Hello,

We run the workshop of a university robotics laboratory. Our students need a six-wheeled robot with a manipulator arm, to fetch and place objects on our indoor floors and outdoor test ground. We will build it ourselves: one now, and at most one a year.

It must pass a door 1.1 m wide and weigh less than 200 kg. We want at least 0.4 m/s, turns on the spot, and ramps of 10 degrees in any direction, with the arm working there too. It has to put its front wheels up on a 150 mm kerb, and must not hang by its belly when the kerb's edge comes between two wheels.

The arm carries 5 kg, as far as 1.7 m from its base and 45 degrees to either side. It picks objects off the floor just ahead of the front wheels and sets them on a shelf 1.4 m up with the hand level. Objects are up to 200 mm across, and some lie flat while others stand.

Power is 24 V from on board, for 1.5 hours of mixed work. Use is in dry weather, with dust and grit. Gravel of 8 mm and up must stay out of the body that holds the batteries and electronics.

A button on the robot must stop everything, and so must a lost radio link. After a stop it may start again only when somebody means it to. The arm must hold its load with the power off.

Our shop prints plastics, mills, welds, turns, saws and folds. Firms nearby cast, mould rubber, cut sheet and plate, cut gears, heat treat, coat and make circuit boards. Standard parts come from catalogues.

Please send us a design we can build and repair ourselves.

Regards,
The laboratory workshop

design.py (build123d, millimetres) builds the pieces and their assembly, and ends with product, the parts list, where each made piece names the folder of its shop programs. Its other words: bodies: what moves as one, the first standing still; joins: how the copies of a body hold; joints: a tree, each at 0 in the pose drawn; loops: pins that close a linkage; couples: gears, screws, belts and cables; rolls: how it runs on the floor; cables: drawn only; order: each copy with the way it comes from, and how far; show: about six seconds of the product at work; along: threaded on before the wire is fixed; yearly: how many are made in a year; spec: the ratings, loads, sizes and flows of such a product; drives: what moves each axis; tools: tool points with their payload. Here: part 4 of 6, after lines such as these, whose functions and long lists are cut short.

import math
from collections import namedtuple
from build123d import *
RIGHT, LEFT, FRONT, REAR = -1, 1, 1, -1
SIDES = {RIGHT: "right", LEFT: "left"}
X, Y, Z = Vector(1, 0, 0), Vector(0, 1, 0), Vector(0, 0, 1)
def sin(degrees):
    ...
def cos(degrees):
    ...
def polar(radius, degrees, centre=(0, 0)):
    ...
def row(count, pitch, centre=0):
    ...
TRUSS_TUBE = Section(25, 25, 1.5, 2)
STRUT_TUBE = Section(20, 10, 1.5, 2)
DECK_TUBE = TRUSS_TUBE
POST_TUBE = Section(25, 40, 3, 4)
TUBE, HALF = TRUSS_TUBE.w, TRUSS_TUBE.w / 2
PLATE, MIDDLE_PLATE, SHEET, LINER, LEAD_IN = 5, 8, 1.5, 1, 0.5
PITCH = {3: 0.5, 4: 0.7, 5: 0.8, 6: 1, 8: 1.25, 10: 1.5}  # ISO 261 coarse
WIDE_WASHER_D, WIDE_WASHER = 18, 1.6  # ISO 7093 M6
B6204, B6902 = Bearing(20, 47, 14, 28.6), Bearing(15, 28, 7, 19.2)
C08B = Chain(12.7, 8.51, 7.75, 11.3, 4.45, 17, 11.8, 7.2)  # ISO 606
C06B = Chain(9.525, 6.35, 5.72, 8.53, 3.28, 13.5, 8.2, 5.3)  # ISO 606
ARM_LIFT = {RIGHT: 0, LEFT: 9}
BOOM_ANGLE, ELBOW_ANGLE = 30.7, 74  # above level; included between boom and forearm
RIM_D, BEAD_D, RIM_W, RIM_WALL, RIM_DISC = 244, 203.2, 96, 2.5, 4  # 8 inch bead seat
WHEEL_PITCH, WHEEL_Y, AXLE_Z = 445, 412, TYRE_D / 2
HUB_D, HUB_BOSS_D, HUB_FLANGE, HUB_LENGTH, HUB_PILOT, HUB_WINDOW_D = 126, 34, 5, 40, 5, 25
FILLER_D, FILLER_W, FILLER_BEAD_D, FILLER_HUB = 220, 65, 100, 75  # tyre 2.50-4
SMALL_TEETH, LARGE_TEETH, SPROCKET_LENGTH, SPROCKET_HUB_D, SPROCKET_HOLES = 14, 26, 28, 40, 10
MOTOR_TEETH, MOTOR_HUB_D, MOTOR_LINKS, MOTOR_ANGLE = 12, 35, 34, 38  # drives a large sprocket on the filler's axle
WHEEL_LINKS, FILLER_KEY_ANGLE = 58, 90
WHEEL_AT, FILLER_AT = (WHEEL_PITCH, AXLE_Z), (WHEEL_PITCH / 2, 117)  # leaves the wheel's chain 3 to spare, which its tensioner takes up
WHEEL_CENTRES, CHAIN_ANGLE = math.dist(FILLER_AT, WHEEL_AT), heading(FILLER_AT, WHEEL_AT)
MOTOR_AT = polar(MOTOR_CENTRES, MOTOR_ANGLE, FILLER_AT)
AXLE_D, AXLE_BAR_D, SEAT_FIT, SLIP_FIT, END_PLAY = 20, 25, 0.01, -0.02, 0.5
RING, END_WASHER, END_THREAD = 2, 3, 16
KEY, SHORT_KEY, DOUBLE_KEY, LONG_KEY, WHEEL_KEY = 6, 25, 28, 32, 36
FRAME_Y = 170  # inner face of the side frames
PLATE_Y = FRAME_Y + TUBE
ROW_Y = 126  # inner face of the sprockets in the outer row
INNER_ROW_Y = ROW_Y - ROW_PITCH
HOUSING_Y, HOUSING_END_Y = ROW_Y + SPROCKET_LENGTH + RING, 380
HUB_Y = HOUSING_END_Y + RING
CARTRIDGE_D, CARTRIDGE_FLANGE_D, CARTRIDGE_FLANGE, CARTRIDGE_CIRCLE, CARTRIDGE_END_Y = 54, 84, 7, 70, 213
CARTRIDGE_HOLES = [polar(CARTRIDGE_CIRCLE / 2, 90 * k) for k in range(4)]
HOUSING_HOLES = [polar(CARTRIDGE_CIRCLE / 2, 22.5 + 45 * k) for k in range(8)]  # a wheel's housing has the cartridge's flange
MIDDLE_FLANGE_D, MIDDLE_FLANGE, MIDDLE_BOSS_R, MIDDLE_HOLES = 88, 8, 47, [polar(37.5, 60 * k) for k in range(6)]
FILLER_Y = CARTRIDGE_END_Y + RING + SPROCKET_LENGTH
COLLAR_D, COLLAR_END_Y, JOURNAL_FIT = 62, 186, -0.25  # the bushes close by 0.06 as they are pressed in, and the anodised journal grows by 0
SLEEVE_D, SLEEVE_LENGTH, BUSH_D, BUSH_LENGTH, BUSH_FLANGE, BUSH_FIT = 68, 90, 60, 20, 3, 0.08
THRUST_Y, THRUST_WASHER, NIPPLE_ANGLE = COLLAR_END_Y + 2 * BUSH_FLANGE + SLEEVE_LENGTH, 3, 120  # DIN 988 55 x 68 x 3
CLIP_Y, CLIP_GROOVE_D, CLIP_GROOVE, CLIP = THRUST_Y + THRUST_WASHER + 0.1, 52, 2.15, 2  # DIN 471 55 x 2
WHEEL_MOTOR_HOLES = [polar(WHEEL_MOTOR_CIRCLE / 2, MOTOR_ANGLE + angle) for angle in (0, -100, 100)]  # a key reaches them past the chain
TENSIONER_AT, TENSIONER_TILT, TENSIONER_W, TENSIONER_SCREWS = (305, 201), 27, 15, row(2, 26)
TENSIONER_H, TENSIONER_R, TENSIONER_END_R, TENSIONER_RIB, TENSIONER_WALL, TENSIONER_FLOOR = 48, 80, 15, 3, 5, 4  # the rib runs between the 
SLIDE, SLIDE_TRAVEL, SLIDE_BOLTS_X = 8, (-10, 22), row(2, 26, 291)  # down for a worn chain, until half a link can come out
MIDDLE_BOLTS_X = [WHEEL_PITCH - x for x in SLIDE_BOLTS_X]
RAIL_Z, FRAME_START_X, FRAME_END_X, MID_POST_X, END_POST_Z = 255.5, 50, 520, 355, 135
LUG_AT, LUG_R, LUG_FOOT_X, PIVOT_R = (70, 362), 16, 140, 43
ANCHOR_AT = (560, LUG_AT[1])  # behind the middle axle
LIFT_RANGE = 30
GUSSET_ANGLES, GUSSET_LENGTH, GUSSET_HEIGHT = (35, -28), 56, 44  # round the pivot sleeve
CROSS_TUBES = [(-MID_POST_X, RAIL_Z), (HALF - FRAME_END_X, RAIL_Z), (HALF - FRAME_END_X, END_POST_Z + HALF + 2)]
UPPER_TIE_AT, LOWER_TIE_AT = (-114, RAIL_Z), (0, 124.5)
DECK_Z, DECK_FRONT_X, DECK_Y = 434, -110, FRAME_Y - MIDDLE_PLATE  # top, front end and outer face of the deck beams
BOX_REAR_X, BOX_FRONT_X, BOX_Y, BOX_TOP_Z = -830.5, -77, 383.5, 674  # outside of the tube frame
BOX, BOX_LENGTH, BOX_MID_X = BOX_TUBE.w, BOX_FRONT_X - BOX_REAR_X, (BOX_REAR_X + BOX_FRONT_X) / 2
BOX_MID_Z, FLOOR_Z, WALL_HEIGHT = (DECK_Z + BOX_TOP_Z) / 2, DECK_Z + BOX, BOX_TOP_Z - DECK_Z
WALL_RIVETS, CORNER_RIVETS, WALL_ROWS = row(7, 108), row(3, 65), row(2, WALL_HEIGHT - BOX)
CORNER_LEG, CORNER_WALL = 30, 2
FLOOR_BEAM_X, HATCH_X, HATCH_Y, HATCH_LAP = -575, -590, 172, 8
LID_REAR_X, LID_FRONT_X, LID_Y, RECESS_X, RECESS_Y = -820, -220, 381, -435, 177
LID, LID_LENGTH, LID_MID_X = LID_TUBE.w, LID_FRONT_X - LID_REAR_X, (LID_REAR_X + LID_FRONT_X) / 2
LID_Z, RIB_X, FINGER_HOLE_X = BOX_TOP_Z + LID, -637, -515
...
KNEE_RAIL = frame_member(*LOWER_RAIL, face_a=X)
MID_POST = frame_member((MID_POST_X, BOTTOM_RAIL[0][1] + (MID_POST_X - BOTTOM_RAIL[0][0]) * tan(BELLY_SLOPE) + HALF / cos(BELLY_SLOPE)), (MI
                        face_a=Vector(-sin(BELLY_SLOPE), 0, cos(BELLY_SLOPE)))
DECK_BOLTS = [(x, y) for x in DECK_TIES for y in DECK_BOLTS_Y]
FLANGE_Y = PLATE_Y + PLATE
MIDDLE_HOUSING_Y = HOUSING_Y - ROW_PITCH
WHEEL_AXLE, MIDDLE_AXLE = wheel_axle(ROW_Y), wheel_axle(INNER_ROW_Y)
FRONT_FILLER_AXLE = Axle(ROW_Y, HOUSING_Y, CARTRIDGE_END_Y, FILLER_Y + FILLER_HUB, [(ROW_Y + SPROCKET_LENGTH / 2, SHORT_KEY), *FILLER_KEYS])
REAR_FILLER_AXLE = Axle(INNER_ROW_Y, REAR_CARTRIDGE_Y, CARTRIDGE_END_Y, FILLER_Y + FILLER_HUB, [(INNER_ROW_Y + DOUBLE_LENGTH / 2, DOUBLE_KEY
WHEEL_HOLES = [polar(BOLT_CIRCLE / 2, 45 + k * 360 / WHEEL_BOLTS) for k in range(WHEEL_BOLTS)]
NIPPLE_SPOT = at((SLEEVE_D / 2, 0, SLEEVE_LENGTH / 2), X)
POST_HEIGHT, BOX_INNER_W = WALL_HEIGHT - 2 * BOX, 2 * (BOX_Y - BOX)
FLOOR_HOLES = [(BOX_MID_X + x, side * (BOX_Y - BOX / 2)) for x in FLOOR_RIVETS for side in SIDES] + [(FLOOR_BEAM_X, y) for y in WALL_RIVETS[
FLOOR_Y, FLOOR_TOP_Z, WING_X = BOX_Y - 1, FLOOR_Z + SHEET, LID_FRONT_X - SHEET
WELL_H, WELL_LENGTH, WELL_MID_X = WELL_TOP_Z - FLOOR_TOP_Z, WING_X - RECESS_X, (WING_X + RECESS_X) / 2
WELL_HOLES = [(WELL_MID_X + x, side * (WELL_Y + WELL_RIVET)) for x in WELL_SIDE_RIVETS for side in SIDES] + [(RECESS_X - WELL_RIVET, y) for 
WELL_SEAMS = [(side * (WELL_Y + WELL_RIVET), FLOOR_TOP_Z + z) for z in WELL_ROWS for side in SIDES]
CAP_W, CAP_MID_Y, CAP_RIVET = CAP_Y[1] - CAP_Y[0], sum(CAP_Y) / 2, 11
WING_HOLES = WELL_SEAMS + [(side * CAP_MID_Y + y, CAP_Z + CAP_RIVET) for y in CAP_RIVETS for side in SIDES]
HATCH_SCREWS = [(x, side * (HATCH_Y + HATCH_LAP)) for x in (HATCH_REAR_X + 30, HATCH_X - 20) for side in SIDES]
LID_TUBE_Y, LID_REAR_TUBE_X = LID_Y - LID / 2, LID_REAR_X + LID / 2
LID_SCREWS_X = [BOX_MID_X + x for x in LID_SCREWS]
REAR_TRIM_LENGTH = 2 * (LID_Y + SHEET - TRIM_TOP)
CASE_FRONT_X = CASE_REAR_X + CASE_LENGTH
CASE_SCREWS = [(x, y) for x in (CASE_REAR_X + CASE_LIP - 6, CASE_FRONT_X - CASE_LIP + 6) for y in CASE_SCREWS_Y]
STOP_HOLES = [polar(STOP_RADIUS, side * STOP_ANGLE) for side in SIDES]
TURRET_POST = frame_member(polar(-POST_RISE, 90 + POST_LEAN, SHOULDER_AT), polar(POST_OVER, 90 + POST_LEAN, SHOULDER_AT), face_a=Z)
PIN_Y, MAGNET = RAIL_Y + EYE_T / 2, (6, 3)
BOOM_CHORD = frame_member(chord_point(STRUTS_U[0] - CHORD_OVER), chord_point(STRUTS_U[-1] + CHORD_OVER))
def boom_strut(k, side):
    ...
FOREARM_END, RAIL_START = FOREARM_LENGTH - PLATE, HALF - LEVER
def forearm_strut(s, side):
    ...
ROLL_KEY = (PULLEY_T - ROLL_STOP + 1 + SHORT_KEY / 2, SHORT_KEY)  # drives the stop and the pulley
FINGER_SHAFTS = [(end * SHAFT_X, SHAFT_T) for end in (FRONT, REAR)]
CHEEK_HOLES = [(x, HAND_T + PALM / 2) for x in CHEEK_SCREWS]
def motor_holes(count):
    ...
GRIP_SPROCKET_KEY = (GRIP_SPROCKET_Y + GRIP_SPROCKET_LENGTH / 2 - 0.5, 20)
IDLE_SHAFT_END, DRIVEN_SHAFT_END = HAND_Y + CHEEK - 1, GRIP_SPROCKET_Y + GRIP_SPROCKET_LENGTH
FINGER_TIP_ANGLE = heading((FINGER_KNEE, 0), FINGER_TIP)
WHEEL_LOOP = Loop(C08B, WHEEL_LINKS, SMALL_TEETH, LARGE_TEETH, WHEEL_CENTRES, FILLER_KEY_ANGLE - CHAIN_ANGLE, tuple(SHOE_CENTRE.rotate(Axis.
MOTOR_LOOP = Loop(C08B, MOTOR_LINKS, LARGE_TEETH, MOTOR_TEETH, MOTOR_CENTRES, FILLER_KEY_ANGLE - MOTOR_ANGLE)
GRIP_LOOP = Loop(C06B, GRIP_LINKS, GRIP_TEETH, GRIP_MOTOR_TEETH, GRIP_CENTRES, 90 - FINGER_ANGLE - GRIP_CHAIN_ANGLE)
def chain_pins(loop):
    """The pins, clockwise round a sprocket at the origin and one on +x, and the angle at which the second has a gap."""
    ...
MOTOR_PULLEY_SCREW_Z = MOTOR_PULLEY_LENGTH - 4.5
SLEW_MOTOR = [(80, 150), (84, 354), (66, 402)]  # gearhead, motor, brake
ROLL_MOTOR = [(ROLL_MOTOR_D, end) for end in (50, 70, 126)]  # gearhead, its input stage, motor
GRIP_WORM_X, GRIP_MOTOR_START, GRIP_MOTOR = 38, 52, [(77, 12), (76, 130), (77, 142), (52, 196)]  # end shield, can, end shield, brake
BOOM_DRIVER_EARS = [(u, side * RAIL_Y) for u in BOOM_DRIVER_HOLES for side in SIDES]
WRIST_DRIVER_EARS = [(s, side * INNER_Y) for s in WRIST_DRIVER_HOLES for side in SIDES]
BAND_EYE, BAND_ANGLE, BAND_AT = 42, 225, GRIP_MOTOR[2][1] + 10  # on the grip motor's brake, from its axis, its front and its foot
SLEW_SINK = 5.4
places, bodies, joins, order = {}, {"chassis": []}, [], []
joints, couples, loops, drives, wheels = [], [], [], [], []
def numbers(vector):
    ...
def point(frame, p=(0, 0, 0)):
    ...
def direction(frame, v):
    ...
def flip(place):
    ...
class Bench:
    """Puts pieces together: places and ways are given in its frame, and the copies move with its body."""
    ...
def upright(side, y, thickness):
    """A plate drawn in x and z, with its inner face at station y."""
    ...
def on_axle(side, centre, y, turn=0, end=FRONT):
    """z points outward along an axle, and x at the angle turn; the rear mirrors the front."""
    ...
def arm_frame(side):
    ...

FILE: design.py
def weld_side_frame(bench, side, end):
    """MIG welded; gives its plate and tubes by name."""
    turn, inward = Rot(0, 0, 0 if end == FRONT else 180), Y * -side
    plate = bench.put("Arm plate" if end == FRONT else "Rear plate", turn * upright(side * end, PLATE_Y, PLATE), Z)
    made = {"plate": plate}
    for name, part, meets in (("Top rail", TOP_RAIL, []), ("End post", END_POST, ["Top rail"]), ("Pivot post", PIVOT_POST, ["Top rail"]), ("Belly rail", BELLY_RAIL, ["End post"]),
                              ("Knee rail", KNEE_RAIL, ["Pivot post"]), ("Mid post", MID_POST, ["Top rail", "Belly rail"])):
        made[name] = bench.put(name, Pos(0, side * (FRAME_Y + HALF), 0) * turn * part.place, inward, weld=[plate] + [made[other] for other in meets])
    return made


def screw_housing(bench, name, spot, start, top, holes, screw):
    """It goes in from outside, and its flange is screwed to the plate; spot gives the place of a station."""
    housing = bench.put(name, spot(start), travel=100)
    bench.put(screw, [spot(top) * Pos(x, y, 0) for x, y in holes])
    return housing


def weld_chassis(shop):
    frames, groups = {}, {}
    for side in SIDES:
        groups[side] = bench = shop.aside()
        frames[side] = frame = weld_side_frame(bench, side, REAR)
        frame["middle"] = bench.put("Middle plate", upright(side, DECK_Y, MIDDLE_PLATE), Y * -side, weld=[frame["Top rail"], frame["Pivot post"]])
        frame["beam"] = bench.put("Deck beam", Pos(BOX_REAR_X, side * (DECK_Y - DECK_TUBE.w / 2), DECK_Z - DECK_TUBE.h / 2), Y * -side, weld=[frame["middle"]])
    both = lambda name: [frames[side][name] for side in SIDES]
    shop.fit(groups[RIGHT], "right side frame", Z, 50)
    for (x, z), meets in zip(CROSS_TUBES, ("Top rail", "Top rail", "End post")):
        shop.put("Cross tube", at((x, -FRAME_Y, z), Z, Y), Y, weld=both(meets))
    for (x, z), bolts in ((UPPER_TIE_AT, X), (LOWER_TIE_AT, Z)):
        shop.put("Case tie", at((x, -DECK_Y, z), bolts, Y), Y, weld=both("middle"))
    for x in DECK_TIES:
        shop.put("Deck tie", at((SLEW_X + x, -TRAY_W / 2, DECK_Z - DECK_TUBE.h / 2), Z, Y), Y, weld=both("beam"))
    shop.fit(groups[LEFT], "left side frame", Y, 120)
    low, high, rear = DECK_Z + BOX / 2, BOX_TOP_Z - BOX / 2, BOX_REAR_X + BOX / 2
    beams = [shop.put("Box beam", at((rear, -BOX_INNER_W / 2, low), Z, Y), weld=both("beam")),
             shop.put("Box beam", at((FLOOR_BEAM_X, -BOX_INNER_W / 2, low), X, Y), Z, weld=both("beam") + both("plate"))]
    tops = []
    for side in SIDES:
        y = side * (BOX_Y - BOX / 2)
        along = lambda z: at((BOX_REAR_X if side == LEFT else BOX_FRONT_X, y, z), Z, X * side)
        outrigger = shop.put("Outrigger", at((LID_FRONT_X - BOX / 2, side * DECK_Y, DECK_Z - BOX / 2), Z, Y * side), Y * side, weld=[frames[side]["beam"]])
        rail = shop.put("Lower box rail", along(low), weld=[outrigger] + beams)
        posts = [shop.put(name, at((x, y, FLOOR_Z), facing, Z), Z, weld=[rail])
                 for name, x, facing in (("Corner post", rear, -X if side == LEFT else -Y), ("Box post", LID_FRONT_X + BOX / 2, -Y), ("Box post", BOX_FRONT_X - BOX / 2, X * -side))]
        tops.append(shop.put("Upper box rail", along(high), weld=posts))
    shop.put("Box beam", at((rear, -BOX_INNER_W / 2, high), Z, Y), weld=tops)
    for side, rail in zip(SIDES, tops):
        shop.put("Rivet nut M5", [Pos(x, side * LID_TUBE_Y, BOX_TOP_Z) for x in LID_SCREWS_X], crimp=[rail])
    return frames


def bolt_on_chassis(shop, frames):
    """What has a machined seat goes on once the chassis is welded and coated."""
    for side in SIDES:
        frames[side]["journal"] = screw_housing(shop, "Middle housing", lambda y: on_axle(side, (0, AXLE_Z), y), MIDDLE_HOUSING_Y, FRAME_Y + MIDDLE_FLANGE, MIDDLE_HOLES, "Cap screw M6x16")
    bolts = [Pos(SLEW_X + x, y, DECK_Z) for x, y in DECK_BOLTS]
    shop.put("Tie sleeve", [bolt * Pos(0, 0, -TIE_SLEEVE) for bolt in bolts])
    shop.put("Deck plate", Pos(SLEW_X, 0, DECK_Z))
    shop.bolt("Sunk screw M6x40", "Lock nut M6", [bolt * Pos(0, 0, PLATE) for bolt in bolts], PLATE + DECK_TUBE.h)


def hang_front_arm(shop, side):
    name = f"{SIDES[side]} arm"
    arm = shop.aside(name, arm_frame(side))
    frame = weld_side_frame(arm, side, FRONT)
    pivot = lambda y: on_axle(side, (0, AXLE_Z), y)
    seat = on_axle(side, (0, AXLE_Z), COLLAR_END_Y + BUSH_FLANGE, NIPPLE_ANGLE)
    sleeve = arm.put("Pivot sleeve", seat, weld=[frame["plate"]])
    for angle in GUSSET_ANGLES:
        spot = on_axle(side, (0, AXLE_Z), PLATE_Y + PLATE, angle) * at((SLEEVE_D / 2, PLATE / 2, 0), -Y, X)
        arm.put("Pivot gusset", spot, direction(spot, X + Y), weld=[sleeve, frame["plate"]])
    arm.put("Pivot bush", pivot(COLLAR_END_Y), Y * -side, press=[sleeve])
    arm.put("Pivot bush", flip(pivot(THRUST_Y)), Y * side, press=[sleeve])
    arm.put("Grease nipple", seat * NIPPLE_SPOT, travel=15)
    shop.fit(arm, name, Y * side, 260)
    shop.put("Thrust washer", pivot(THRUST_Y), travel=120)
    shop.put("Pivot circlip", pivot(CLIP_Y), travel=120)
    shop.hinge(f"{SIDES[side]} lift", "chassis", (0, side * PLATE_Y, AXLE_Z), -Y, moves=name, range=[-LIFT_RANGE - ARM_LIFT[side], LIFT_RANGE - ARM_LIFT[side]])
    return frame


def fit_axle(bench, name, axle, spot, housing, turning):
    """An axle in its two bearings, with their rings and its keys; spot gives the place of a station."""
    shaft = bench.put(name, spot(axle.start), travel=320, body=turning)
    out = direction(spot(0), Z)
    bench.bearing("Bearing 6204", spot(axle.outer - B6204.width), turning, out, shaft, housing)
    bench.bearing("Bearing 6204", spot(axle.inner), turning, -out, shaft, housing)
    parts = bench.at(body=turning)
    parts.put("Support ring 20", [flip(spot(axle.inner)), spot(axle.outer)], travel=130)
    for y, length in axle.keys:
        for turn in axle.turns:
            parts.key(f"Key 6x{length}", spot(0) * Rot(0, 0, turn), AXLE_D, KEY, y, shaft, [X * 40, Z * -200] * (y < axle.inner and axle.outer == CARTRIDGE_END_Y))
    return parts


def close_axle(parts, spot):
    parts.put("End washer", spot, travel=20)
    parts.put("Cap screw M8x16", spot * Pos(0, 0, END_WASHER), travel=25)


def fit_wheel(parts, spot, side, name):
    """Hub, rim and tyre; all treads point the same way."""
    hub = parts.aside()
    hub.put("Hub", spot(HUB_Y))
    studs = lambda y: [spot(y) * Pos(x, z, 0) for x, z in WHEEL_HOLES]
    hub.put("Wheel bolt", [flip(place) for place in studs(HUB_Y + HUB_LENGTH - HUB_FLANGE)])
    parts.fit(hub, name + " hub", Y * side, 80)
    close_axle(parts, spot(HUB_Y + HUB_LENGTH))
    rim, tyre = parts.unit([("Rim", spot(WHEEL_Y), None), ("Tyre", spot(WHEEL_Y) if side == RIGHT else flip(spot(WHEEL_Y)), None)], Y * side, 160)
    parts.put("Lock nut M10", studs(HUB_Y + HUB_LENGTH + RIM_DISC))
    if "front" not in name or not ARM_LIFT[side]:
        wheels.append([name, tyre])


def fit_tensioner(bench, side, end, row_y, spacer, screw, middle=False):
    """The slide's two bolts go right through the top rail and the side plate; the middle chain's tensioner mirrors the rear one."""
    inward, way, y = Y * -side, -end if middle else end, row_y + C08B.tooth
    bolts = [(x, RAIL_Z) for x in (MIDDLE_BOLTS_X if middle else SLIDE_BOLTS_X)]
    centre = Vector(end * (WHEEL_PITCH - TENSIONER_AT[0] if middle else TENSIONER_AT[0]), side * y, TENSIONER_AT[1])
    bench.put(spacer, [on_axle(side, bolt, y + SLIDE, 0, end) for bolt in bolts], Z)
    slide, shoe = bench.aside(), at(centre, inward, Vector(way * cos(TENSIONER_TILT), 0, sin(TENSIONER_TILT)))
    slide.put("Tensioner slide", at(centre + Y * side * SLIDE * (way == side), Y * -way, X * way))
    slide.put("Tensioner rib", shoe * Rot(0, 0, 0 if direction(shoe, Y).Z > 0 else 180))
    slide.put("Tensioner", shoe * Pos(0, 0, C08B.tooth))
    slide.put("Cap screw M6x20", slide.washers([shoe * Pos(x, 0, C08B.tooth + TENSIONER_FLOOR) for x in TENSIONER_SCREWS]), travel=25)
    bench.fit(slide, f"{SIDES[side]} {'middle' if middle else 'front' if end == FRONT else 'rear'} tensioner", Z, 8, [inward * 50, Z * -300])
    grip, down = WIDE_WASHER + PLATE_Y + PLATE - y, [Z * -300]
    bench.put(screw, bench.washers([flip(on_axle(side, bolt, y, 0, end)) for bolt in bolts], 35, down), travel=grip + 35, then=down)
    bench.put("Lock nut M6", [on_axle(side, bolt, PLATE_Y + PLATE, 0, end) for bolt in bolts], travel=20)


WHEEL_MOTORS = {(REAR, 1): "Right hand motor", (REAR, -1): "Left hand motor", (FRONT, 1): "Right front motor", (FRONT, -1): "Left front motor"}  # by end and hand


def fit_drive(shop, side, end, frame):
    """Motor, chain, filler wheel, chain, big wheel; at the rear a third chain goes on to the middle wheel. The chains run open."""
    name, out, hand = f"{SIDES[side]} {'front' if end == FRONT else 'rear'}", Y * side, -side * end
    carrier = f"{SIDES[side]} arm" if end == FRONT else "chassis"
    bench = shop.at(arm_frame(side), carrier) if end == FRONT else shop
    axle_spot = lambda centre, turn: lambda y: on_axle(side, centre, y, turn, end)
    loop_spot = lambda y, turn: at((end * FILLER_AT[0], side * (y + C08B.tooth / 2), FILLER_AT[1]), Y * -end, Vector(end * cos(turn), 0, sin(turn)))
    wheel_turn, motor_row = CHAIN_ANGLE + chain_pins(WHEEL_LOOP)[1], FILLER_Y - SPROCKET_LENGTH
    filler, wheel, motor = axle_spot(FILLER_AT, FILLER_KEY_ANGLE), axle_spot(WHEEL_AT, wheel_turn), axle_spot(MOTOR_AT, MOTOR_ANGLE + chain_pins(MOTOR_LOOP)[1])
    unit, square = WHEEL_MOTORS[end, hand], axle_spot(MOTOR_AT, 0)
    case, shaft = bench.unit([(unit, square(PLATE_Y), None), (unit + " shaft", motor(PLATE_Y), name + " motor")], -out, 90)
    first, *others = bench.washers([square(PLATE_Y + PLATE) * Pos(x, hand * y, 0) for x, y in WHEEL_MOTOR_HOLES])
    bench.put("Cap screw M6x16", first)
    pinion = bench.put("Motor sprocket", motor(motor_row), body=name + " motor")
    bench.put("Set screw M6x8", motor(motor_row) * at((-AXLE_D / 2 - 8, 0, SPROCKET_LENGTH * 0.65), -X), travel=12, body=name + " motor")
    housed, piece, axle, teeth = ("Filler cartridge", "Front filler axle", FRONT_FILLER_AXLE, "Small sprocket") if end == FRONT else ("Rear cartridge", "Rear filler axle", REAR_FILLER_AXLE, "Double sprocket")
    cartridge = screw_housing(bench, housed, filler, axle.inner, FLANGE_Y + CARTRIDGE_FLANGE, CARTRIDGE_HOLES, "Cap screw M5x12")
    housing = screw_housing(bench, "Axle housing", axle_spot(WHEEL_AT, 0), HOUSING_Y, FLANGE_Y + CARTRIDGE_FLANGE, HOUSING_HOLES, "Cap screw M5x12")
    small = fit_axle(bench, piece, axle, filler, cartridge, name + " filler")
    inboard = small.put(teeth, filler(axle.start), -out, 70)
    close_axle(small, flip(filler(axle.start)))
    outboard = small.put("Filler sprocket", filler(motor_row), out, 120)  # its hub keeps the chain 21 from the filler's tyre
    couples.append({"follows": name + " motor", "drive": name + " filler", "between": [pinion, outboard], "belt": bench.wind("Motor chain", loop_spot(motor_row, MOTOR_ANGLE))})
    bench.put("Cap screw M6x16", others)  # with the chain drawn taut
    small.unit([(piece, filler(FILLER_Y + FILLER_HUB / 2), None) for piece in ("Filler rim", "Filler tyre")], out, 160)
    close_axle(small, filler(axle.end))
    large = fit_axle(bench, "Wheel axle", WHEEL_AXLE, wheel, housing, name + " wheel")
    sprocket_copy = large.put("Large sprocket", wheel(ROW_Y), -out, then=[X * 20, Z * -120])
    close_axle(large, flip(wheel(WHEEL_AXLE.start)))
    couples.append({"follows": name + " filler", "drive": name + " wheel", "between": [inboard, sprocket_copy], "belt": bench.wind("Wheel chain", loop_spot(ROW_Y, CHAIN_ANGLE))})
    fit_tensioner(bench, side, end, ROW_Y, "Tensioner spacer", "Cap screw M6x80")
    for part, centre in (("wheel", WHEEL_AT), ("filler", FILLER_AT), ("motor", MOTOR_AT)):
        bench.hinge(f"{name} {part}", carrier, (end * centre[0], side * PLATE_Y, centre[1]), Y)
    # 26 : 12 and 26 : 14, less 5 % in the chains. Peak: at the driver's limit, 15 A in front and 22.5 A at the rear, where a motor turns two wheels
    rated, peak = (38, 76) if end == FRONT else (76, 114)
    drives.append({"joint": name + " wheel", "by": [case, shaft], "rated": rated, "peak": peak, "speed": 149, "brake": True})
    to_fit = [(large, wheel, side, name + " wheel")]
    if end == REAR:
        middle, spot = f"{SIDES[side]} middle wheel", axle_spot((0, AXLE_Z), 180 - wheel_turn)
        parts = fit_axle(bench, "Middle axle", MIDDLE_AXLE, spot, frame["journal"], middle)
        sprocket_copy = parts.put("Large sprocket", spot(INNER_ROW_Y), -out)
        close_axle(parts, flip(spot(MIDDLE_AXLE.start)))
        couples.append({"follows": middle, "drive": name + " filler", "between": [sprocket_copy, inboard], "belt": bench.wind("Wheel chain", flip(loop_spot(INNER_ROW_Y, 180 - CHAIN_ANGLE)))})
        fit_tensioner(bench, side, end, INNER_ROW_Y, "Long spacer", "Cap screw M6x100", middle=True)
        bench.hinge(middle, carrier, (0, side * PLATE_Y, AXLE_Z), Y)
        to_fit.append((parts, spot, side, middle))
    return to_fit


def actuator_places(a, foot, head, across):
    """The places of its case and rod, and how far the rod is out."""
    foot, head = Vector(*foot), Vector(*head)
    along, out = (head - foot).normalized(), (head - foot).length - a.closed
    case = at(foot, along, across.cross(along))
    return case, case * Pos(0, 0, out), out


def pin_actuator(bench, spot, side, body):
    """The pin goes in from outside, and its clip from the side that its eye leaves open."""
    head = spot * at(Y * side * EYE_W / 2, Y * side, X)
    bench.put("Actuator pin", head, travel=40, body=body)
    clip = head * Pos(0, 0, -EYE_W - 0.3 - LINK_GROOVE)
    bench.put("E-clip 8", clip, direction(clip, X), 14, body=body)


def link_actuator(bench, name, on, moved, a, case, out):
    """The case swings on its foot, the rod slides in it, and its eye closes the loop."""
    bench.hinge(name + " case", on, case.position, Y)
    joints.append({"name": name + " rod", "type": "slide", "on": name + " case", "moves": name + " rod", "at": numbers(point(bench.frame * case)),
                   "axis": numbers(direction(bench.frame * case, Z)), "range": [round(-out, 2), round(a.stroke - out, 2)]})
    loops.append({"between": [name + " rod", moved], "at": numbers(point(bench.frame * case, (0, 0, a.closed + out))), "axis": numbers(Y)})


def fit_lift(shop, side):
    name, y = f"{SIDES[side]} lift", side * (PLATE_Y + PLATE / 2)
    foot, a = (-ANCHOR_AT[0], y, ANCHOR_AT[1]), LIFT_ACTUATOR
    case, rod, out = actuator_places(a, foot, point(arm_frame(side), (LUG_AT[0], y, LUG_AT[1])), Y * -side)
    copies = [shop.copy("Lift actuator", case, name + " case"), shop.copy("Lift rod", rod, name + " rod"), shop.copy("Lift fork", rod * Pos(0, 0, a.closed), name + " rod")]
    order.append({"put": copies, "turn": {"at": list(foot), "axis": [0, -1, 0], "angle": 3.3}, "path": [[32, 0, 0], [0, side * 400, 0]]})
    pin_actuator(shop, case, -1, name + " case")
    pin_actuator(shop, rod * Pos(0, 0, a.closed), -1, name + " rod")
    link_actuator(shop, name, "chassis", f"{SIDES[side]} arm", a, case, out)
    # Its force at its shortest lever, 114
    drives.append({"joint": name, "by": copies[:2], "rated": 340, "peak": 340, "speed": 3, "brake": True})


def screw_module(bench, name, module, spot, sheet):
    bench.put(name, spot)
    bench.bolt("Button screw M4x12", "Lock nut M4", [spot * Pos(x, 0, EAR_T) for x in row(2, module.length + EAR)], EAR_T + sheet)


def fit_driver_case(shop):
    case = shop.aside()
    body = case.put("Driver case", Pos(0, 0, CASE_Z))
    for x in DRIVE_DRIVERS_X:
        screw_module(case, "Dual driver", DRIVE_DRIVER, Pos(x, 0, CASE_Z + SHEET) * Rot(0, 0, 90), SHEET)
    case.put("Grommet", at((CASE_REAR_X, 0, CASE_INLET_Z), -X), snap=[body])
    case.put("Case cord grip", [at((CASE_FRONT_X, side * CASE_PORT_Y, CASE_PORT_Z), X) for side in SIDES], snap=[body])
    shop.put("Case spacer", [Pos(LOWER_TIE_AT[0], y, CASE_Z - CASE_SPACER) for y in CASE_BOLTS_Y])
    shop.put("Tie sleeve", [at((CASE_REAR_X - TIE_SLEEVE, y, UPPER_TIE_AT[1]), X) for y in CASE_BOLTS_Y])
    shop.fit(case, "driver case", X, 300)
    shop.bolt("Cap screw M6x100", "Lock nut M6", [Pos(LOWER_TIE_AT[0], y, CASE_Z + SHEET) for y in CASE_BOLTS_Y], SHEET + CASE_SPACER + TRUSS_TUBE.wall)
    shop.put("Cap screw M6x35", [at((CASE_REAR_X + SHEET, y, UPPER_TIE_AT[1]), X) for y in CASE_BOLTS_Y])
    shop.put("Lock nut M6", [at((CASE_REAR_X - TUBE, y, UPPER_TIE_AT[1]), -X) for y in CASE_BOLTS_Y], travel=15)
    shop.put("Cable tie", Pos(UPPER_TIE_AT[0] - 2, 0, UPPER_TIE_AT[1] + HALF), glue=["Case tie-1"])
    shop.put("Case cover", flip(Pos(0, 0, CASE_Z + CASE_H)), Z, 160)
    shop.put("Tapping screw", [Pos(x, y, CASE_Z + CASE_H) for x, y in CASE_SCREWS], travel=15)


def wall_in_well(shop):
    for side in SIDES:
        shop.put("Well side", at((WELL_MID_X, side * WELL_Y, FLOOR_TOP_Z), Y * side, X * -side), Z, 260)
        shop.put("Wing cap", at((WING_X, side * CAP_MID_Y, CAP_Z), -X, -Y))
    shop.put("Well back", at((RECESS_X, 0, FLOOR_TOP_Z), -X, -Y), Z, 260)
    shop.put("Bulkhead rivet", [Pos(x, y, FLOOR_TOP_Z + LINER) for x, y in WELL_HOLES] + [at((LID_FRONT_X, y, z), X) for y, z in WING_HOLES], travel=15)
    shop.put("Liner rivet", [at((RECESS_X - LINER, y, z), -X) for y, z in WELL_SEAMS], travel=15)


def fit_clamp(bench, name, spot, fastener="Tapping screw"):
    bench.put(name, spot, travel=20)
    bench.put(fastener, spot * Pos(0, 0, EAR_T), travel=15)


def fit_electrics(shop):
    tray = shop.aside()
    pan = tray.put("Battery tray", Pos(BATTERY_X, 0, TRAY_Z))
    for side in SIDES:
        tray.put("Battery pad", [at((BATTERY_X + x, side * (TRAY_W / 2 - TRAY_SHEET), TRAY_Z + BATTERY[2] / 2), Y * side) for x in row(2, BATTERY[0] / 2)], Y * -side, glue=[pan])
    shop.fit(tray, "battery tray", Z, 180)
    shop.put("Tray rivet", [at((BATTERY_X + x, side * (TRAY_W / 2 - TRAY_SHEET), DECK_Z - DECK_TUBE.h / 2), Y * -side) for side in SIDES for x in TRAY_RIVETS], travel=15)
    shop.put("Tray end", [at((BATTERY_X + end * TRAY_LENGTH / 2, 0, DECK_Z), X * end, Y * -end) for end in (FRONT, REAR)], -Z, 150)
    shop.put("Gap strip", [Pos(BATTERY_X, 0, DECK_Z) * upright(side, DECK_Y, TRAY_SHEET) for side in SIDES], Z, 100)
    shop.put("Tray rivet", [at((BATTERY_X + x, side * (TRAY_W / 2 - TRAY_SHEET), DECK_Z - DECK_TUBE.h / 2), Y * -side) for side in SIDES for x in TRAY_END_RIVETS]
             + [at((BATTERY_X + x, side * (DECK_Y + TRAY_SHEET), DECK_Z - DECK_TUBE.h / 2), Y * side) for side in SIDES for x in TRAY_RIVETS], travel=15)
    top = FLOOR_TOP_Z
    floor = shop.put("Floor", Pos(0, 0, FLOOR_Z), -Y, 800)
    shop.put("Floor cord grip", [Pos(x, y, top) for x, y in FLOOR_PORTS], snap=[floor])
    shop.put("Wall rivet", [Pos(x, y, top) for x, y in FLOOR_HOLES], travel=15)
    shop.put("Bulkhead rivet", [at((LID_FRONT_X - SHEET, side * (BOX_Y - BOX / 2), BOX_MID_Z + z), -X) for side in SIDES for z in CORNER_RIVETS], travel=15)
    wall_in_well(shop)
    for port in PORTS.values():
        shop.put(port.grip, Pos(PORTS_X, port.y, top), snap=[floor])
    for y in row(2, BATTERY[1]):
        spot = Pos(BATTERY_X, y, TRAY_Z + TRAY_SHEET)
        battery = shop.put("Battery", spot, travel=450)
        shop.put("Pole boot", [spot * Pos(*pole) * Pos(0, 0, -POLE) for pole in BATTERY_POLES], press=[battery])
    bolts = [Pos(STRAP_X, side * (DECK_Y - DECK_TUBE.w / 2), DECK_Z) for side in SIDES]
    shop.put("Tie sleeve", [bolt * Pos(0, 0, -TIE_SLEEVE) for bolt in bolts])
    strap = shop.aside()
    bar = strap.put("Battery strap", Pos(STRAP_X, 0, DECK_Z))
    strap.put("Battery pad", [Pos(STRAP_X, y, DECK_Z) for y in row(4, BATTERY[1] / 2)], -Z, glue=[bar])
    shop.fit(strap, "battery strap", Z, 60)
    shop.bolt("Cap screw M6x40", "Lock nut M6", [bolt * Pos(0, 0, STRAP_T) for bolt in bolts], STRAP_T + DECK_TUBE.h)
    shop.put("Hatch cover", Pos(0, 0, top), travel=300)
    shop.put("Tapping screw", [Pos(x, y, top + SHEET) for x, y in HATCH_SCREWS], travel=15)
    for name, module in MODULES.items():
        screw_module(shop, name, module, Pos(module.x, module.y, top) * Rot(0, 0, module.turn), SHEET)
    posts = [Pos(BOARD_AT[0] + x, BOARD_AT[1] + y, top) for x, y in BOARD_HOLES]
    shop.put("Standoff", posts)
    shop.put("Cap screw M3x6", [flip(post * Pos(0, 0, -SHEET)) for post in posts], travel=12)
    shop.put("Stop board", Pos(*BOARD_AT, top + STANDOFF))
    shop.put("Cap screw M3x6", [post * Pos(0, 0, STANDOFF + BOARD[2]) for post in posts], travel=12)

def close_box(shop):
    for side in SIDES:
        shop.put("Side wall", Pos(BOX_MID_X, 0, BOX_MID_Z) * upright(side, BOX_Y, SHEET), Y * side)
        shop.put("Wall rivet", [at((BOX_MID_X + x, side * (BOX_Y + SHEET), BOX_MID_Z + z), Y * side) for x in WALL_RIVETS for z in WALL_ROWS], travel=15)
    rear, outer = BOX_REAR_X - SHEET, BOX_Y + SHEET + CORNER_WALL
    shop.put("Rear wall", at((BOX_REAR_X, 0, BOX_MID_Z), -X, -Y))
    shop.put("Wall rivet", [at((rear, y, BOX_MID_Z + z), -X) for y in WALL_RIVETS for z in WALL_ROWS], travel=15)
    for switch, y in SWITCHES_Y.items():
        shop.put(switch, at((rear, y, SWITCH_Z), -X, Z), travel=70)
        shop.put("Switch nut", at((BOX_REAR_X, y, SWITCH_Z), X))
    for side in SIDES:
        shop.put("Rear angle", at((rear - CORNER_WALL, side * outer, DECK_Z), X if side == LEFT else Y, Z), Y * side - X)
        shop.put("Front angle", at((BOX_FRONT_X + CORNER_WALL, side * outer, BOX_TOP_Z if side == LEFT else DECK_Z), -X, Z * -side), Y * side + X)
        heights = [BOX_MID_Z + z for z in CORNER_RIVETS]
        shop.put("Trim rivet", [at((BOX_MID_X + x, side * outer, z), Y * side) for x in row(2, BOX_LENGTH - BOX) for z in heights]
                 + [at((rear - CORNER_WALL, side * (BOX_Y - BOX / 2), z), -X) for z in heights], travel=15)
    lid, top = shop.aside(), LID_Z + 2 * SHEET
    sheet = lid.put("Lid", Pos(0, 0, LID_Z))
    lid.put("Lid side tube", [Pos(LID_REAR_X, side * LID_TUBE_Y, LID_Z - LID / 2) for side in SIDES], -Z)
    lid.put("Lid cross tube", [at((x, LID - LID_Y, LID_Z - LID / 2), Z, Y) for x in (LID_REAR_TUBE_X, RIB_X)], -Z)
    lid.put("Left trim", at((LID_REAR_X, LID_Y + SHEET, top), -Z, X), Z)
    lid.put("Right trim", at((LID_FRONT_X, -LID_Y - SHEET, top), -Z, -X), Z)
    lid.put("Rear trim", at((LID_REAR_X - SHEET, -REAR_TRIM_LENGTH / 2, top), -Z, Y), Z)
    lid.put("Lid edging", Pos(0, 0, LID_Z + SHEET))
    lid.put("Trim rivet", [Pos(LID_MID_X + x, side * LID_TUBE_Y, top) for x in LID_SIDE_RIVETS for side in SIDES] + [Pos(LID_REAR_TUBE_X, y, top) for y in LID_CROSS_RIVETS], travel=15)
    lid.put("Lid rivet", [Pos(RIB_X, y, LID_Z + SHEET) for y in LID_CROSS_RIVETS] + [Pos(x, y, top) for x, y in EDGING_RIVETS], travel=15)
    lid.put("Lid plug", Pos(FINGER_HOLE_X, 0, LID_Z + SHEET), snap=[sheet])
    lid.bolt("Antenna", "Lock nut M10", [Pos(*ANTENNA_AT, LID_Z + SHEET)], SHEET)
    shop.fit(lid, "lid", Z, 300)
    shop.put("Button screw M5x30", [Pos(x, side * LID_TUBE_Y, top) for x in LID_SCREWS_X for side in SIDES])


def fit_joint_pin(outer, inner, lock, then=()):
    """The pin is bolted in the inner link's sleeve and turns in the boom's bushes; the encoder reads its far end."""
    spot = at((0, 0, 0), -Y, lock)
    pin = inner.aside()
    copy = pin.put("Joint pin", spot)
    pin.put("Magnet", spot * Pos(0, 0, -PIN_Y - PIN_TAIL), Y, glue=[copy])
    inner.fit(pin, inner.body + " pin", -Y, 180)
    inner.bolt("Cap screw M5x30", "Lock nut M5", [spot * at(X * PIN_SLEEVE_D / 2, X)], PIN_SLEEVE_D, then)
    outer.put("Joint encoder", Pos(0, 0, 0))
    outer.put("Button screw M4x10", [Pos(u, v, 4) for u, v in SENSOR_HOLES])


def fit_turret(shop):
    base = shop.at(Pos(SLEW_X, 0, 0))
    gear = base.put("Slew gear", Pos(0, 0, SLEW_GEAR_Z))
    base.put("Stop pin", [Pos(x, y, SLEW_GEAR_Z + SLEW_GEAR_W - STOP_DEPTH) for x, y in STOP_HOLES], press=[gear])
    base.unit([("Slew outer ring", Pos(0, 0, SLEW_RING_Z), None), ("Slew inner ring", Pos(0, 0, SLEW_RING_Z), "turret")], Z)
    base.put("Cap screw M5x30", [Pos(x, y, SLEW_RING_Z + SLEW_W - SLEW_SINK) for x, y in SLEW_OUTER_HOLES])
    base.put("Slew spacer", Pos(0, 0, SLEW_RING_Z + SLEW_W), body="turret")
    turret = shop.aside("turret")
    hub = turret.at(Pos(SLEW_X, 0, 0))
    plate = hub.put("Turret plate", Pos(0, 0, TURRET_Z))
    posts = [turret.put("Turret post", Pos(0, side * INNER_Y, 0) * TURRET_POST.place, Z, weld=[plate]) for side in SIDES]
    turret.put("Pin sleeve", at((SHOULDER_AT[0], 0, SHOULDER_AT[1]), -Y, Z), travel=120, weld=posts)
    for side in SIDES:
        turret.put("Turret tab", at((SHOULDER_FOOT_AT[0], side * RAIL_Y - PLATE / 2, SHOULDER_FOOT_AT[1]), Y, -X), Z, weld=[plate])
    hub.put("Driver stand", at((*STAND_AT, TURRET_TOP_Z), -Y, Z), Z, weld=[plate])
    for side, name in ((LEFT, "Feed clamp"), (RIGHT, "Lead clamp")):
        fit_clamp(turret, name, Pos(0, side * INNER_Y, 0) * TURRET_POST.place * Pos(POST_CLAMP, 0, POST_TUBE.h / 2), "Post rivet")
    hub.put("Stop pin", Pos(STOP_RADIUS, 0, TURRET_TOP_Z - STOP_LENGTH), -Z, press=[plate])
    motor, pinion_turn = Pos(*SLEW_MOTOR_AT, TURRET_TOP_Z), Rot(0, 0, SLEW_MOTOR_ANGLE + 180 + 180 / PINION_TEETH)
    case, shaft, _ = hub.unit([("Slew motor", motor, None), ("Slew motor shaft", flip(motor * pinion_turn), "slew pinion"), ("Slew encoder", motor * Pos(0, 0, SLEW_MOTOR[-1][1]), None)], Z)
    first, *others = [flip(motor * Pos(x, y, -TURRET_PLATE)) for x, y in SLEW_MOTOR_HOLES]
    hub.put("Cap screw M6x20", first)
    spot = Pos(*SLEW_MOTOR_AT, PINION_Z) * pinion_turn
    pinion = hub.put("Slew pinion", spot, -Z, body="slew pinion")
    hub.put("Set screw M5x8", spot * at((-PINION_HUB_D / 2, 0, PINION_W + PINION_HUB / 2), -X), travel=10, body="slew pinion")
    spot = flip(Pos(*SLEW_MOTOR_AT, TURRET_Z) * Rot(0, 0, SLEW_MOTOR_ANGLE))
    hub.put("Pinion guard", spot, direction(spot, X), 100)
    hub.put("Cap screw M6x20", [screw * Pos(0, 0, SHEET) for screw in others])
    spot = at((STAND_AT[0], STAND_AT[1] - HALF, SLEW_DRIVER_Z), -Y, Z)
    hub.put("Slew driver", spot)
    hub.put("Tapping screw", [spot * Pos(x, 0, EAR_T) for x in row(2, SLEW_DRIVER.length + EAR)])
    hub.tie("Motor tie", Pos(*SLEW_MOTOR_AT, MOTOR_TIE_Z), case)
    shop.fit(turret, "turret", Z, 300)
    base.put("Cap screw M5x25", [Pos(x, y, TURRET_TOP_Z) for x, y in SLEW_INNER_HOLES], travel=30, body="turret", then=[X * -25, Z * 300])
    base.hinge("slew", "chassis", (0, 0, TURRET_Z), Z, moves="turret", range=[-SLEW_RANGE, SLEW_RANGE])
    base.hinge("slew pinion", "turret", (*SLEW_MOTOR_AT, TURRET_Z), Z)
    couples.append({"follows": "slew pinion", "drive": "slew", "ratio": SLEW_TEETH / PINION_TEETH, "between": [pinion, gear], "planet": True})
    drives.append({"joint": "slew", "by": [case, shaft], "rated": 90, "peak": 150, "speed": 15, "brake": True})


BOOM = Pos(SHOULDER_AT[0], 0, SHOULDER_AT[1]) * Rot(0, -BOOM_ANGLE, 0)
FOREARM = BOOM * Pos(BOOM_LENGTH, 0, 0) * Rot(0, 180 - ELBOW_ANGLE, 0)
WRIST = FOREARM * at((FOREARM_LENGTH, 0, WRIST_W), X, Z)
HAND = WRIST * Plane.XZ.location  # x to the front, y toward the fingers, z to the left


def fit_actuator_pair(bench, joint, piece, a, on, moved, foot, head, across, way):
    """Both go on to their feet; gives what is needed to pin their rods."""
    rods, by = [], []
    for side in SIDES:
        name = f"{SIDES[side]} {joint}"
        case, rod, out = actuator_places(a, foot + Y * side * RAIL_Y, head + Y * side * RAIL_Y, across)
        by += bench.unit([(piece + " actuator", case, name + " case"), (piece + " rod", rod, name + " rod")], way, 80)
        pin_actuator(bench, case, side * across.Y, name + " case")
        link_actuator(bench, name, on, moved, a, case, out)
        rods.append((rod * Pos(0, 0, a.closed), side * across.Y, name + " rod"))
    return rods, by


def fit_boom(shop):
    rods, by = fit_actuator_pair(shop, "shoulder", "Shoulder", SHOULDER_ACTUATOR, "turret", "boom", Vector(SHOULDER_FOOT_AT[0], 0, SHOULDER_FOOT_AT[1]),
                                 point(BOOM, (SHOULDER_TAB_AT[0], 0, SHOULDER_TAB_AT[1])), -Y, X + Z)
    boom, rails, struts, eyes = shop.aside("boom", BOOM), {}, [], []
    for side in SIDES:
        rails[side] = boom.put("Boom rail", Pos(EYE_LENGTH, side * RAIL_Y, 0))
    rungs = [boom.put("Boom rung", at((u, HALF - RAIL_Y, 0), Z, Y), weld=rails.values()) for u in STRUTS_U]
    for side, rail in rails.items():
        y = side * RAIL_Y
        struts += [boom.put(f"{SIDES[side].title()} {name} strut", boom_strut(k, side).place, Z, weld=[rail]) for k, name in enumerate(("root", "second", "third", "tip"))]
        eyes += [(boom.put("Boom eye", at((u, y - EYE_T / 2, 0), Y, along), -along, weld=[rail]), u, side) for u, along in ((0, X), (BOOM_LENGTH, -X))]
        for joint, (u, v), way, along in (("Shoulder", SHOULDER_TAB_AT, -Z, X), ("Elbow", ELBOW_FOOT_AT, Z, -X)):
            seat = boom.put(joint + " saddle", at(Vector(u, y, 0) + way * HALF, way, along), weld=[rail])
            boom.put(joint + " tab", at((u, y - PLATE / 2, v), Y, along), way, weld=[seat])
    chord = boom.put("Boom chord", BOOM_CHORD.place, weld=struts)
    for eye, u, side in eyes:
        boom.put("Joint bush", at((u, side * (RAIL_Y - EYE_T / 2 - PIN_BUSH[3]), 0), Y * side), Y * -side, 25, press=[eye])
    for k, name in ((1, "Cable tie"), (2, "Cable tie"), (3, "Small cable tie")):
        boom.put(name, Pos(STRUTS_U[k], 0, STRUT_TUBE.h / 2), Z, 5, then=[X * -40, Z * 8, Y * 150], glue=[rungs[k]])
    spot = flip(Pos(BOOM_DRIVER_U, 0, -HALF))
    boom.put("Boom driver", spot)
    boom.put("Tapping screw", [spot * Pos(u, y, EAR_T) for u, y in BOOM_DRIVER_EARS])
    for u, face in zip(JUNCTIONS_U, (Z, -Y)):
        spot = BOOM_CHORD.place * at(X * u + face * HALF, face, X)
        boom.put("Junction box", spot)
        boom.put("Tapping screw", [spot * Pos(x, 0, EAR_T) for x in row(2, JUNCTION.length + EAR)])
    fit_clamp(boom, "Feed clamp", BOOM_CHORD.place * at((CHORD_CLAMP_U, 0, HALF), Z, -X))
    for u in CHORD_TIES_U:
        boom.tie("Chord tie", BOOM_CHORD.place * at(X * u, X, Y), chord)
    shop.fit(boom, "boom", direction(BOOM, Z + X), 150)
    fit_joint_pin(shop.at(BOOM * at(Y * PIN_Y, Y, X), "boom"), shop.at(Pos(SHOULDER_AT[0], 0, SHOULDER_AT[1]), "turret"), Z)
    for rod in rods:
        pin_actuator(shop, *rod)
    for side, case, spot in zip(SIDES, by[::2], places["Shoulder actuator"]):
        shop.tie("Actuator tie", spot * at(Z * COVER_TIE, Z, -X), case, f"{SIDES[side]} shoulder case")
    shop.hinge("shoulder", "turret", BOOM.position, -Y, moves="boom", range=[round(angle - BOOM_ANGLE, 1) for angle in BOOM_RANGE])
    # Both actuators at their shortest lever, 137. One is named for the pair
    drives.append({"joint": "shoulder", "by": by[:2], "rated": 410, "peak": 410, "speed": 5, "brake": True})


def fit_forearm(shop):
    boom = shop.at(BOOM, "boom")
    rods, by = fit_actuator_pair(boom, "elbow", "Elbow", ELBOW_ACTUATOR, "boom", "forearm", Vector(ELBOW_FOOT_AT[0], 0, ELBOW_FOOT_AT[1]),
                                 point(BOOM.inverse() * FOREARM, (-LEVER, 0, -LEVER_W)), Y, Z)
    arm = shop.aside("forearm", FOREARM)
    flange = arm.put("Wrist flange", at((FOREARM_END, 0, WRIST_W), X, Z))
    rails = [arm.put("Forearm rail", Pos(RAIL_START, side * INNER_Y, 0), -X, weld=[flange]) for side in SIDES]
    arm.put("Pin sleeve", at((0, 0, 0), -Y, X), travel=120, weld=rails)
    rungs = [arm.put("Forearm rung", at((s, HALF - INNER_Y, 0), Z, Y), weld=rails) for s in FOREARM_STRUTS]
    head = arm.put("Cross head", at((-LEVER, -CROSS_HEAD_Y, 0), Z, Y), -X, weld=rails)
    for side in SIDES:
        arm.put("Lever tab", at((-LEVER, side * RAIL_Y - PLATE / 2, -LEVER_W), Y, X), -Z, weld=[head])
    stub = arm.put("Head stub", at((-LEVER, 0, HALF), X, Z), Z, weld=[head])
    chord = arm.put("Forearm chord", Pos(CHORD_START, 0, CHORD_W), weld=[stub, flange])
    for side, rail in zip(SIDES, rails):
        for s in FOREARM_STRUTS:
            arm.put("Forearm strut", forearm_strut(s, side).place, Y * side + Z, weld=[rail, chord])
    arm.put("Small cable tie", Pos(FOREARM_STRUTS[0], 0, STRUT_TUBE.h / 2), Z, 3, then=[X * 40, Z * -100], glue=[rungs[0]])
    fit_clamp(arm, "Lead clamp", Pos(GRIP_CLAMP_S, 0, CHORD_W + HALF))
    for s in FOREARM_TIES_S:
        arm.tie("Forearm tie", at((s, 0, CHORD_W), X, -Y), chord)
    for s in WRIST_DRIVERS_S:
        spot = flip(Pos(s, 0, -HALF))
        arm.put("Wrist driver", spot)
        arm.put("Tapping screw", [spot * Pos(x, y, EAR_T) for x, y in WRIST_DRIVER_EARS])
    shop.fit(arm, "forearm", direction(BOOM, X), 150)
    fit_joint_pin(boom.at(at((BOOM_LENGTH, PIN_Y, 0), Y, -X)), shop.at(FOREARM, "forearm"), X, [Z * 28, Y * 200])
    for rod in rods:
        pin_actuator(boom, *rod)
    shop.hinge("elbow", "boom", FOREARM.position, -Y, moves="forearm", range=[angle - ELBOW_ANGLE for angle in ELBOW_RANGE])
    drives.append({"joint": "elbow", "by": by[:2], "rated": 175, "peak": 175, "speed": 8, "brake": True})


def build_fingers(hand, end):
    """A pair of fingers, keyed with their gear on one shaft."""
    name = "front fingers" if end == FRONT else "rear fingers"
    pair = hand.aside(name, Pos(end * SHAFT_X, SHAFT_T, 0) * Rot(0, 0, 90 - end * FINGER_ANGLE))
    shaft = pair.put("Driven finger shaft" if end == FRONT else "Idle finger shaft", Pos(0, 0, 0))
    pair.key("Key 5x70", Location(), FINGER_SHAFT_D, FINGER_KEY, 0, shaft)
    gear = pair.put("Finger gear" if end == FRONT else "Rear finger gear", Pos(0, 0, -FINGER_Y), -Z, 90)
    pair.put("Set screw M5x6", at((-FINGER_SHAFT_D / 2 - 6 - SEAT_FIT / 2, 0, FINGER_Y / 3 - FINGER_Y), -X), travel=10)
    block_x = sum(FINGER_BLOCK_HOLES) / 2
    for side in SIDES:
        low = Pos(0, 0, side * (FINGER_Y + FINGER / 2) - FINGER / 2)
        spot = flip(low * Pos(0, 0, FINGER)) if end == FRONT else low
        finger = pair.put("Finger", spot, Z * side)
        pair.put("Finger pad", spot, direction(spot, polar(1, FINGER_TIP_ANGLE)), glue=[finger])
        if side == RIGHT:
            pair.put("Finger block", Pos(block_x, 0, -FINGER_Y))
            pair.put("Finger rod", Pos(FINGER_ROD_X, 0, -FINGER_Y))
        pair.put("Button screw M4x16", [at((x, 0, side * (FINGER_Y + FINGER)), Z * side) for x in (*FINGER_BLOCK_HOLES, FINGER_ROD_X)])
        pair.put("Support ring 15", at((0, 0, side * (FINGER_Y + FINGER)), Z * side))
    hand.hinge("grip" if end == FRONT else name, "hand", (end * SHAFT_X, SHAFT_T, 0), -Z, moves=name, **({"range": list(GRIP_RANGE)} if end == FRONT else {}))
    return pair, shaft, gear


def fit_wrist(shop):
    wrist = shop.aside("forearm", WRIST)
    housing = wrist.put("Wrist housing", Pos(0, 0, 0))
    upper = wrist.bearing("Bearing 6204", Pos(0, 0, 0), "hand", -Z, housing=housing)
    wrist.put("Bearing spacer", Pos(0, 0, B6204.width), travel=80, body="hand")
    lower = wrist.bearing("Bearing 6204", Pos(0, 0, LOWER_BEARING_T), "hand", Z)
    wrist.put("Wrist plate", Pos(0, 0, WRIST_LENGTH))
    under = WRIST_LENGTH + WRIST_PLATE
    wrist.put("Sunk screw M6x20", [Pos(x, y, under) for x, y in WRIST_HOLES])
    motor = Pos(-ROLL_CENTRES, 0, under)
    case, rotor, _ = wrist.unit([("Roll motor", flip(motor), None), ("Roll motor shaft", motor, "roll motor"), ("Roll encoder", flip(motor) * Pos(0, 0, ROLL_MOTOR[-1][1]), None)], -Z)
    wrist.put("Roll motor plate", motor)
    wrist.put("Button screw M3x8", [motor * Pos(x, y, MOTOR_PLATE) for x, y in ROLL_MOTOR_HOLES])
    clamps = [motor * Pos(x, y, MOTOR_PLATE) for x, y in BELT_SCREWS]
    wrist.put("Washer M5", clamps)
    wrist.put("Cap screw M5x12", clamps[0] * Pos(0, 0, SMALL_WASHER))
    small = wrist.put("Motor pulley", Pos(-ROLL_CENTRES, 0, MOTOR_PULLEY_T), body="roll motor")
    wrist.put("Set screw M4x6", at((9 - ROLL_CENTRES, 0, MOTOR_PULLEY_T + MOTOR_PULLEY_SCREW_Z), X), travel=10, body="roll motor")
    spindle = wrist.aside("hand")
    shaft = spindle.put("Roll shaft", Pos(0, 0, 0))
    spindle.key("Key 6x25", Location(), AXLE_D, KEY, ROLL_KEY[0], shaft)
    large = spindle.put("Roll pulley", Pos(0, 0, PULLEY_T), -Z, 120)
    spindle.put("Pulley spacer", Pos(0, 0, PULLEY_T - ROLL_STOP), -Z, 100)
    spindle.put("Support ring 20", Pos(0, 0, PULLEY_T - ROLL_STOP - RING), -Z, 100)
    wrist.fit(spindle, "roll spindle", Z, 130)
    joins.extend([ring, shaft, "press"] for ring in (upper, lower))
    close_axle(wrist.at(body="hand"), flip(Pos(0, 0, 0)))
    couples.append({"follows": "roll motor", "drive": "wrist roll", "between": [small, large], "belt": wrist.wind("Roll belt", Pos(0, 0, BELT_T))})
    wrist.put("Cap screw M5x12", clamps[1] * Pos(0, 0, SMALL_WASHER))  # with the belt drawn taut
    wrist.put("Palm", Pos(0, 0, HAND_T), body="hand")
    wrist.put("Cap screw M5x25", [Pos(x, y, HAND_T + PALM) for x, y in HAND_HOLES], body="hand")
    wrist.hinge("wrist roll", "forearm", (0, 0, 0), Z, moves="hand", range=[-ROLL_RANGE, ROLL_RANGE])
    wrist.hinge("roll motor", "forearm", motor.position, Z)
    drives.append({"joint": "wrist roll", "by": [case, rotor], "rated": 8.5, "peak": 9.4, "speed": 30, "brake": True})  # peak: what the belt's teeth bear

    hand = wrist.at(Plane.XZ.location, "hand")
    far = hand.aside()
    plate = far.put("Far cheek", Pos(0, 0, HAND_Y))
    rings = [far.bearing("Bearing 6902", Pos(x, t, HAND_Y), turning, -Z, housing=plate) for (x, t), turning in zip(FINGER_SHAFTS, ("front fingers", "rear fingers"))]
    screws = lambda side, holes: hand.put("Sunk screw M5x20", [at((x, t, side * (HAND_Y + CHEEK)), Z * side) for x, t in holes])
    hand.fit(far, "far cheek", Z, 60)
    screws(LEFT, CHEEK_HOLES)
    pairs = {end: build_fingers(hand, end) for end in (FRONT, REAR)}
    for (pair, shaft, _), ring, (x, t) in zip(pairs.values(), rings, FINGER_SHAFTS):
        hand.fit(pair, pair.body, -Z, 140)
        joins.append([ring, shaft, "press"])
        hand.bearing("Bearing 6902", at((x, t, -HAND_Y), -Z), pair.body, -Z, shaft)
    motor = Pos(*GRIP_MOTOR_AT, 0)
    turned_motor = motor * Rot(0, 0, GRIP_CHAIN_ANGLE + chain_pins(GRIP_LOOP)[1])
    case, rotor, _ = hand.unit([("Grip motor", motor, None), ("Grip motor shaft", turned_motor, "grip motor"),
                                ("Grip encoder", motor * at((GRIP_WORM_X, -GRIP_MOTOR_START - GRIP_MOTOR[-1][1], 0), -Y, X), None)], -Z, 130)
    screws(LEFT, motor_holes(4))
    hand.tie("Motor band", motor * at((GRIP_WORM_X, -GRIP_MOTOR_START - BAND_AT, 0), -Y, X) * Rot(0, 0, BAND_ANGLE), case)
    hand.put("Near cheek", Pos(0, 0, -HAND_Y - CHEEK), -Z)
    screws(RIGHT, CHEEK_HOLES + motor_holes(1))
    driven = Pos(SHAFT_X, SHAFT_T, 0) * Rot(0, 0, 90 - FINGER_ANGLE)
    hand.at(body="front fingers").key("Key 5x20", driven, FINGER_SHAFT_D, FINGER_KEY, GRIP_SPROCKET_KEY[0], pairs[FRONT][1])
    sprockets = []
    for name, spot, body in (("Grip motor sprocket", turned_motor, "grip motor"), ("Grip sprocket", driven, "front fingers")):
        spot = flip(spot * Pos(0, 0, DRIVEN_SHAFT_END))
        sprockets.append(hand.put(name, spot, Z, body=body))
        hand.put("Set screw M5x6", spot * at((-GRIP_SPROCKET_HUB_D / 2, 0, GRIP_SPROCKET_LENGTH * 0.65), -X), travel=10, body=body)
    chain = hand.wind("Grip chain", Pos(SHAFT_X, SHAFT_T, DRIVEN_SHAFT_END - C06B.tooth / 2) * Rot(0, 0, GRIP_CHAIN_ANGLE))
    hand.hinge("grip motor", "hand", motor.position, -Z)
    couples.append({"follows": "grip motor", "drive": "grip", "between": sprockets, "belt": chain})
    couples.append({"follows": "rear fingers", "drive": "grip", "ratio": -1, "between": [pairs[REAR][2], pairs[FRONT][2]]})
    drives.append({"joint": "grip", "by": [case, rotor], "rated": 43, "peak": 48, "speed": 6, "brake": True})  # 75 N at the pads, which hold 105 N at a friction of 0.7
    shop.fit(wrist, "wrist", direction(WRIST, Z), 60)
    for x, y in WRIST_HOLES:
        shop.at(WRIST, "forearm").put("Cap screw M6x16", flip(Pos(x, y, -PLATE)), travel=25, then=[Vector(x, y, 0) / 2, Y * math.copysign(150, y)])


def lay_out():
    shop = Bench("chassis")
    rear = weld_chassis(shop)
    bolt_on_chassis(shop, rear)
    front = {side: hang_front_arm(shop, side) for side in SIDES}
    big_wheels = [wheel for side in SIDES for end, frames in ((REAR, rear), (FRONT, front)) for wheel in fit_drive(shop, side, end, frames[side])]
    for side in SIDES:
        fit_lift(shop, side)
    for wheel in big_wheels:
        fit_wheel(*wheel)
    fit_driver_case(shop)
    fit_electrics(shop)
    fit_turret(shop)
    fit_boom(shop)
    fit_forearm(shop)
    fit_wrist(shop)
    close_box(shop)


def copies_of(piece, name):
    return [place * piece for place in places[name]]


lay_out()


# ================================================================ What each piece is
BLUE, BLACK, DARK, GREY, SILVER = "#1c3468 paint", "#232120 plastic", "#1d1b1a paint", "#505158 paint", "#b4b2b0 paint"
STEEL, PLATE_STEEL, ALLOY, SHEET_ALLOY, PROFILE = "mild steel S235", "structural steel S355", "aluminium 6061-T6", "aluminium 5052-H32", "aluminium 6063-T6"


def made(material, finish, *names):
    return {name: {"folder": name.lower().replace(" ", "_"), "material": material, "finish": finish} for name in names}


def bought(what, material, finish, grams, threads=(), **more):
    return {"bought": what, "material": material, "finish": finish, "grams": grams, **({"threads": list(threads)} if threads else {}), **more}


def thread(d, start, end, male=False, pitch=None):
    return {"male": male, "d": d, "pitch": pitch or PITCH[d], "from": numbers(start), "to": numbers(end)}


def tapped(d, holes, z, to):
    return [thread(d, (x, y, z), (x, y, to)) for x, y in holes]


def set_screw_thread(d, hub_d, bore, z):
    return [thread(d, (-hub_d / 2, 0, z), (-bore / 2, 0, z))]


WHEEL, FILLER = "wheel 4.00-8, chevron lug tyre on a pressed steel rim with 4 holes", "pneumatic wheel 2.50-4, 220 x 65, keyed hub bore 20, 75 kg"
REAR_DRIVE, FRONT_DRIVE = [f"brushless worm gear motor, size 30, 24 V {rating}, with brake and encoder, " for rating in ("300 W 15 A, 100 rpm, 20 N m", "150 W 7.5 A, 100 rpm, 10 N m")]
SLEW_DRIVE = "planetary gear motor 80 mm, 24 V 90 W, 100:1, 20 N m, with brake and multi-turn absolute encoder"
ROLL_DRIVE = "coreless servo motor 24 V 20 W with 36 mm gearhead, brake and cased multi-turn absolute encoder, 60 rpm, 3 N m"
GRIP_DRIVE = "worm gear motor 24 V 40 W, 2 rpm, 35 N m, self-locking, with brake and multi-turn absolute encoder"
SHOULDER_DRIVE, ELBOW_DRIVE, LIFT_DRIVE = [f"electric linear actuator 24 V, {rating}, self-locking at that force, with holding brake, end switches and potentiometer"
                                           for rating in ("1500 N, 18 mm/s, stroke 250", f"1000 N, 24 mm/s, stroke {ELBOW_ACTUATOR.stroke}", f"3000 N, 9 mm/s, stroke {LIFT_ACTUATOR.stroke}")]
SLEW_BEARING = "bolted crossed roller bearing 55 x 120 x 15, sealed on both sides, static 29.5 kN"
SWITCH_THREAD = [thread(22, (0, 0, -14), (0, 0, 0), True, 1.5)]
pieces = {
    **made(STEEL, BLUE, "Top rail", "End post", "Pivot post", "Mid post", "Belly rail", "Knee rail", "Cross tube", "Case tie", "Deck beam", "Deck tie", "Outrigger", "Lower box rail", "Upper box rail",
           "Box beam", "Box post", "Corner post", "Turret post", "Driver stand", "Boom rail", "Boom chord", "Boom rung", "Right root strut", "Left root strut", "Right second strut", "Left second strut",
           "Right third strut", "Left third strut", "Right tip strut", "Left tip strut", "Boom eye", "Forearm rail", "Forearm chord", "Forearm strut", "Forearm rung", "Cross head", "Head stub"),
    **made(PLATE_STEEL, BLUE, "Arm plate", "Rear plate", "Middle plate", "Pivot sleeve", "Pivot gusset", "Turret plate", "Turret tab", "Pin sleeve", "Shoulder tab",
           "Elbow tab", "Shoulder saddle", "Elbow saddle", "Lever tab", "Wrist flange"),
    **made(PLATE_STEEL, "zinc steel", "Deck plate", "Pulley spacer", "Roll motor plate"),
    **made("stainless steel 303", "stainless steel", "Joint pin"),
    **made("alloy steel 42CrMo4", "zinc steel", "Wheel axle", "Middle axle", "Front filler axle", "Rear filler axle"),  # bar as sold, quenched and tempered
    **made("steel C45", "zinc steel", "Actuator pin", "Roll shaft", "Idle finger shaft", "Driven finger shaft"),
    **made("steel C45", "blackened steel", "Slew pinion", "Tensioner rib"),
    **made("case-hardening steel 16MnCr5", "blackened steel", "Finger gear", "Rear finger gear"),
    **made("aluminium 7075-T6", BLUE, "Hub", "Middle housing"),
    **made(ALLOY, BLUE, "Axle housing"),
    **made(ALLOY, "aluminium", "Filler cartridge", "Rear cartridge", "Case spacer", "Tie sleeve", "Tensioner slide", "Tensioner spacer", "Long spacer", "Slew spacer", "Wrist housing", "Wrist plate", "Bearing spacer", "Palm", "Near cheek", "Far cheek", "Finger block", "Finger rod"),
    **made(ALLOY, DARK, "Finger"),
    **made("aluminium 7075-T6", "aluminium", "Slew gear"),
    **made("phosphor bronze", "bronze", "Pivot bush"),
    **made("acetal (POM)", "#4a5f8c plastic", "Tensioner"),
    **made(SHEET_ALLOY, GREY, "Side wall", "Rear wall", "Battery tray", "Tray end", "Gap strip"),
    **made(SHEET_ALLOY, "#d6cfcc paint", "Driver case", "Case cover"),
    **made(SHEET_ALLOY, "aluminium", "Floor", "Lid", "Lid edging", "Battery strap", "Pinion guard", "Wing cap"),
    **made("ABS", BLACK, "Hatch cover"),
    **made(SHEET_ALLOY, DARK, "Well side", "Well back"),
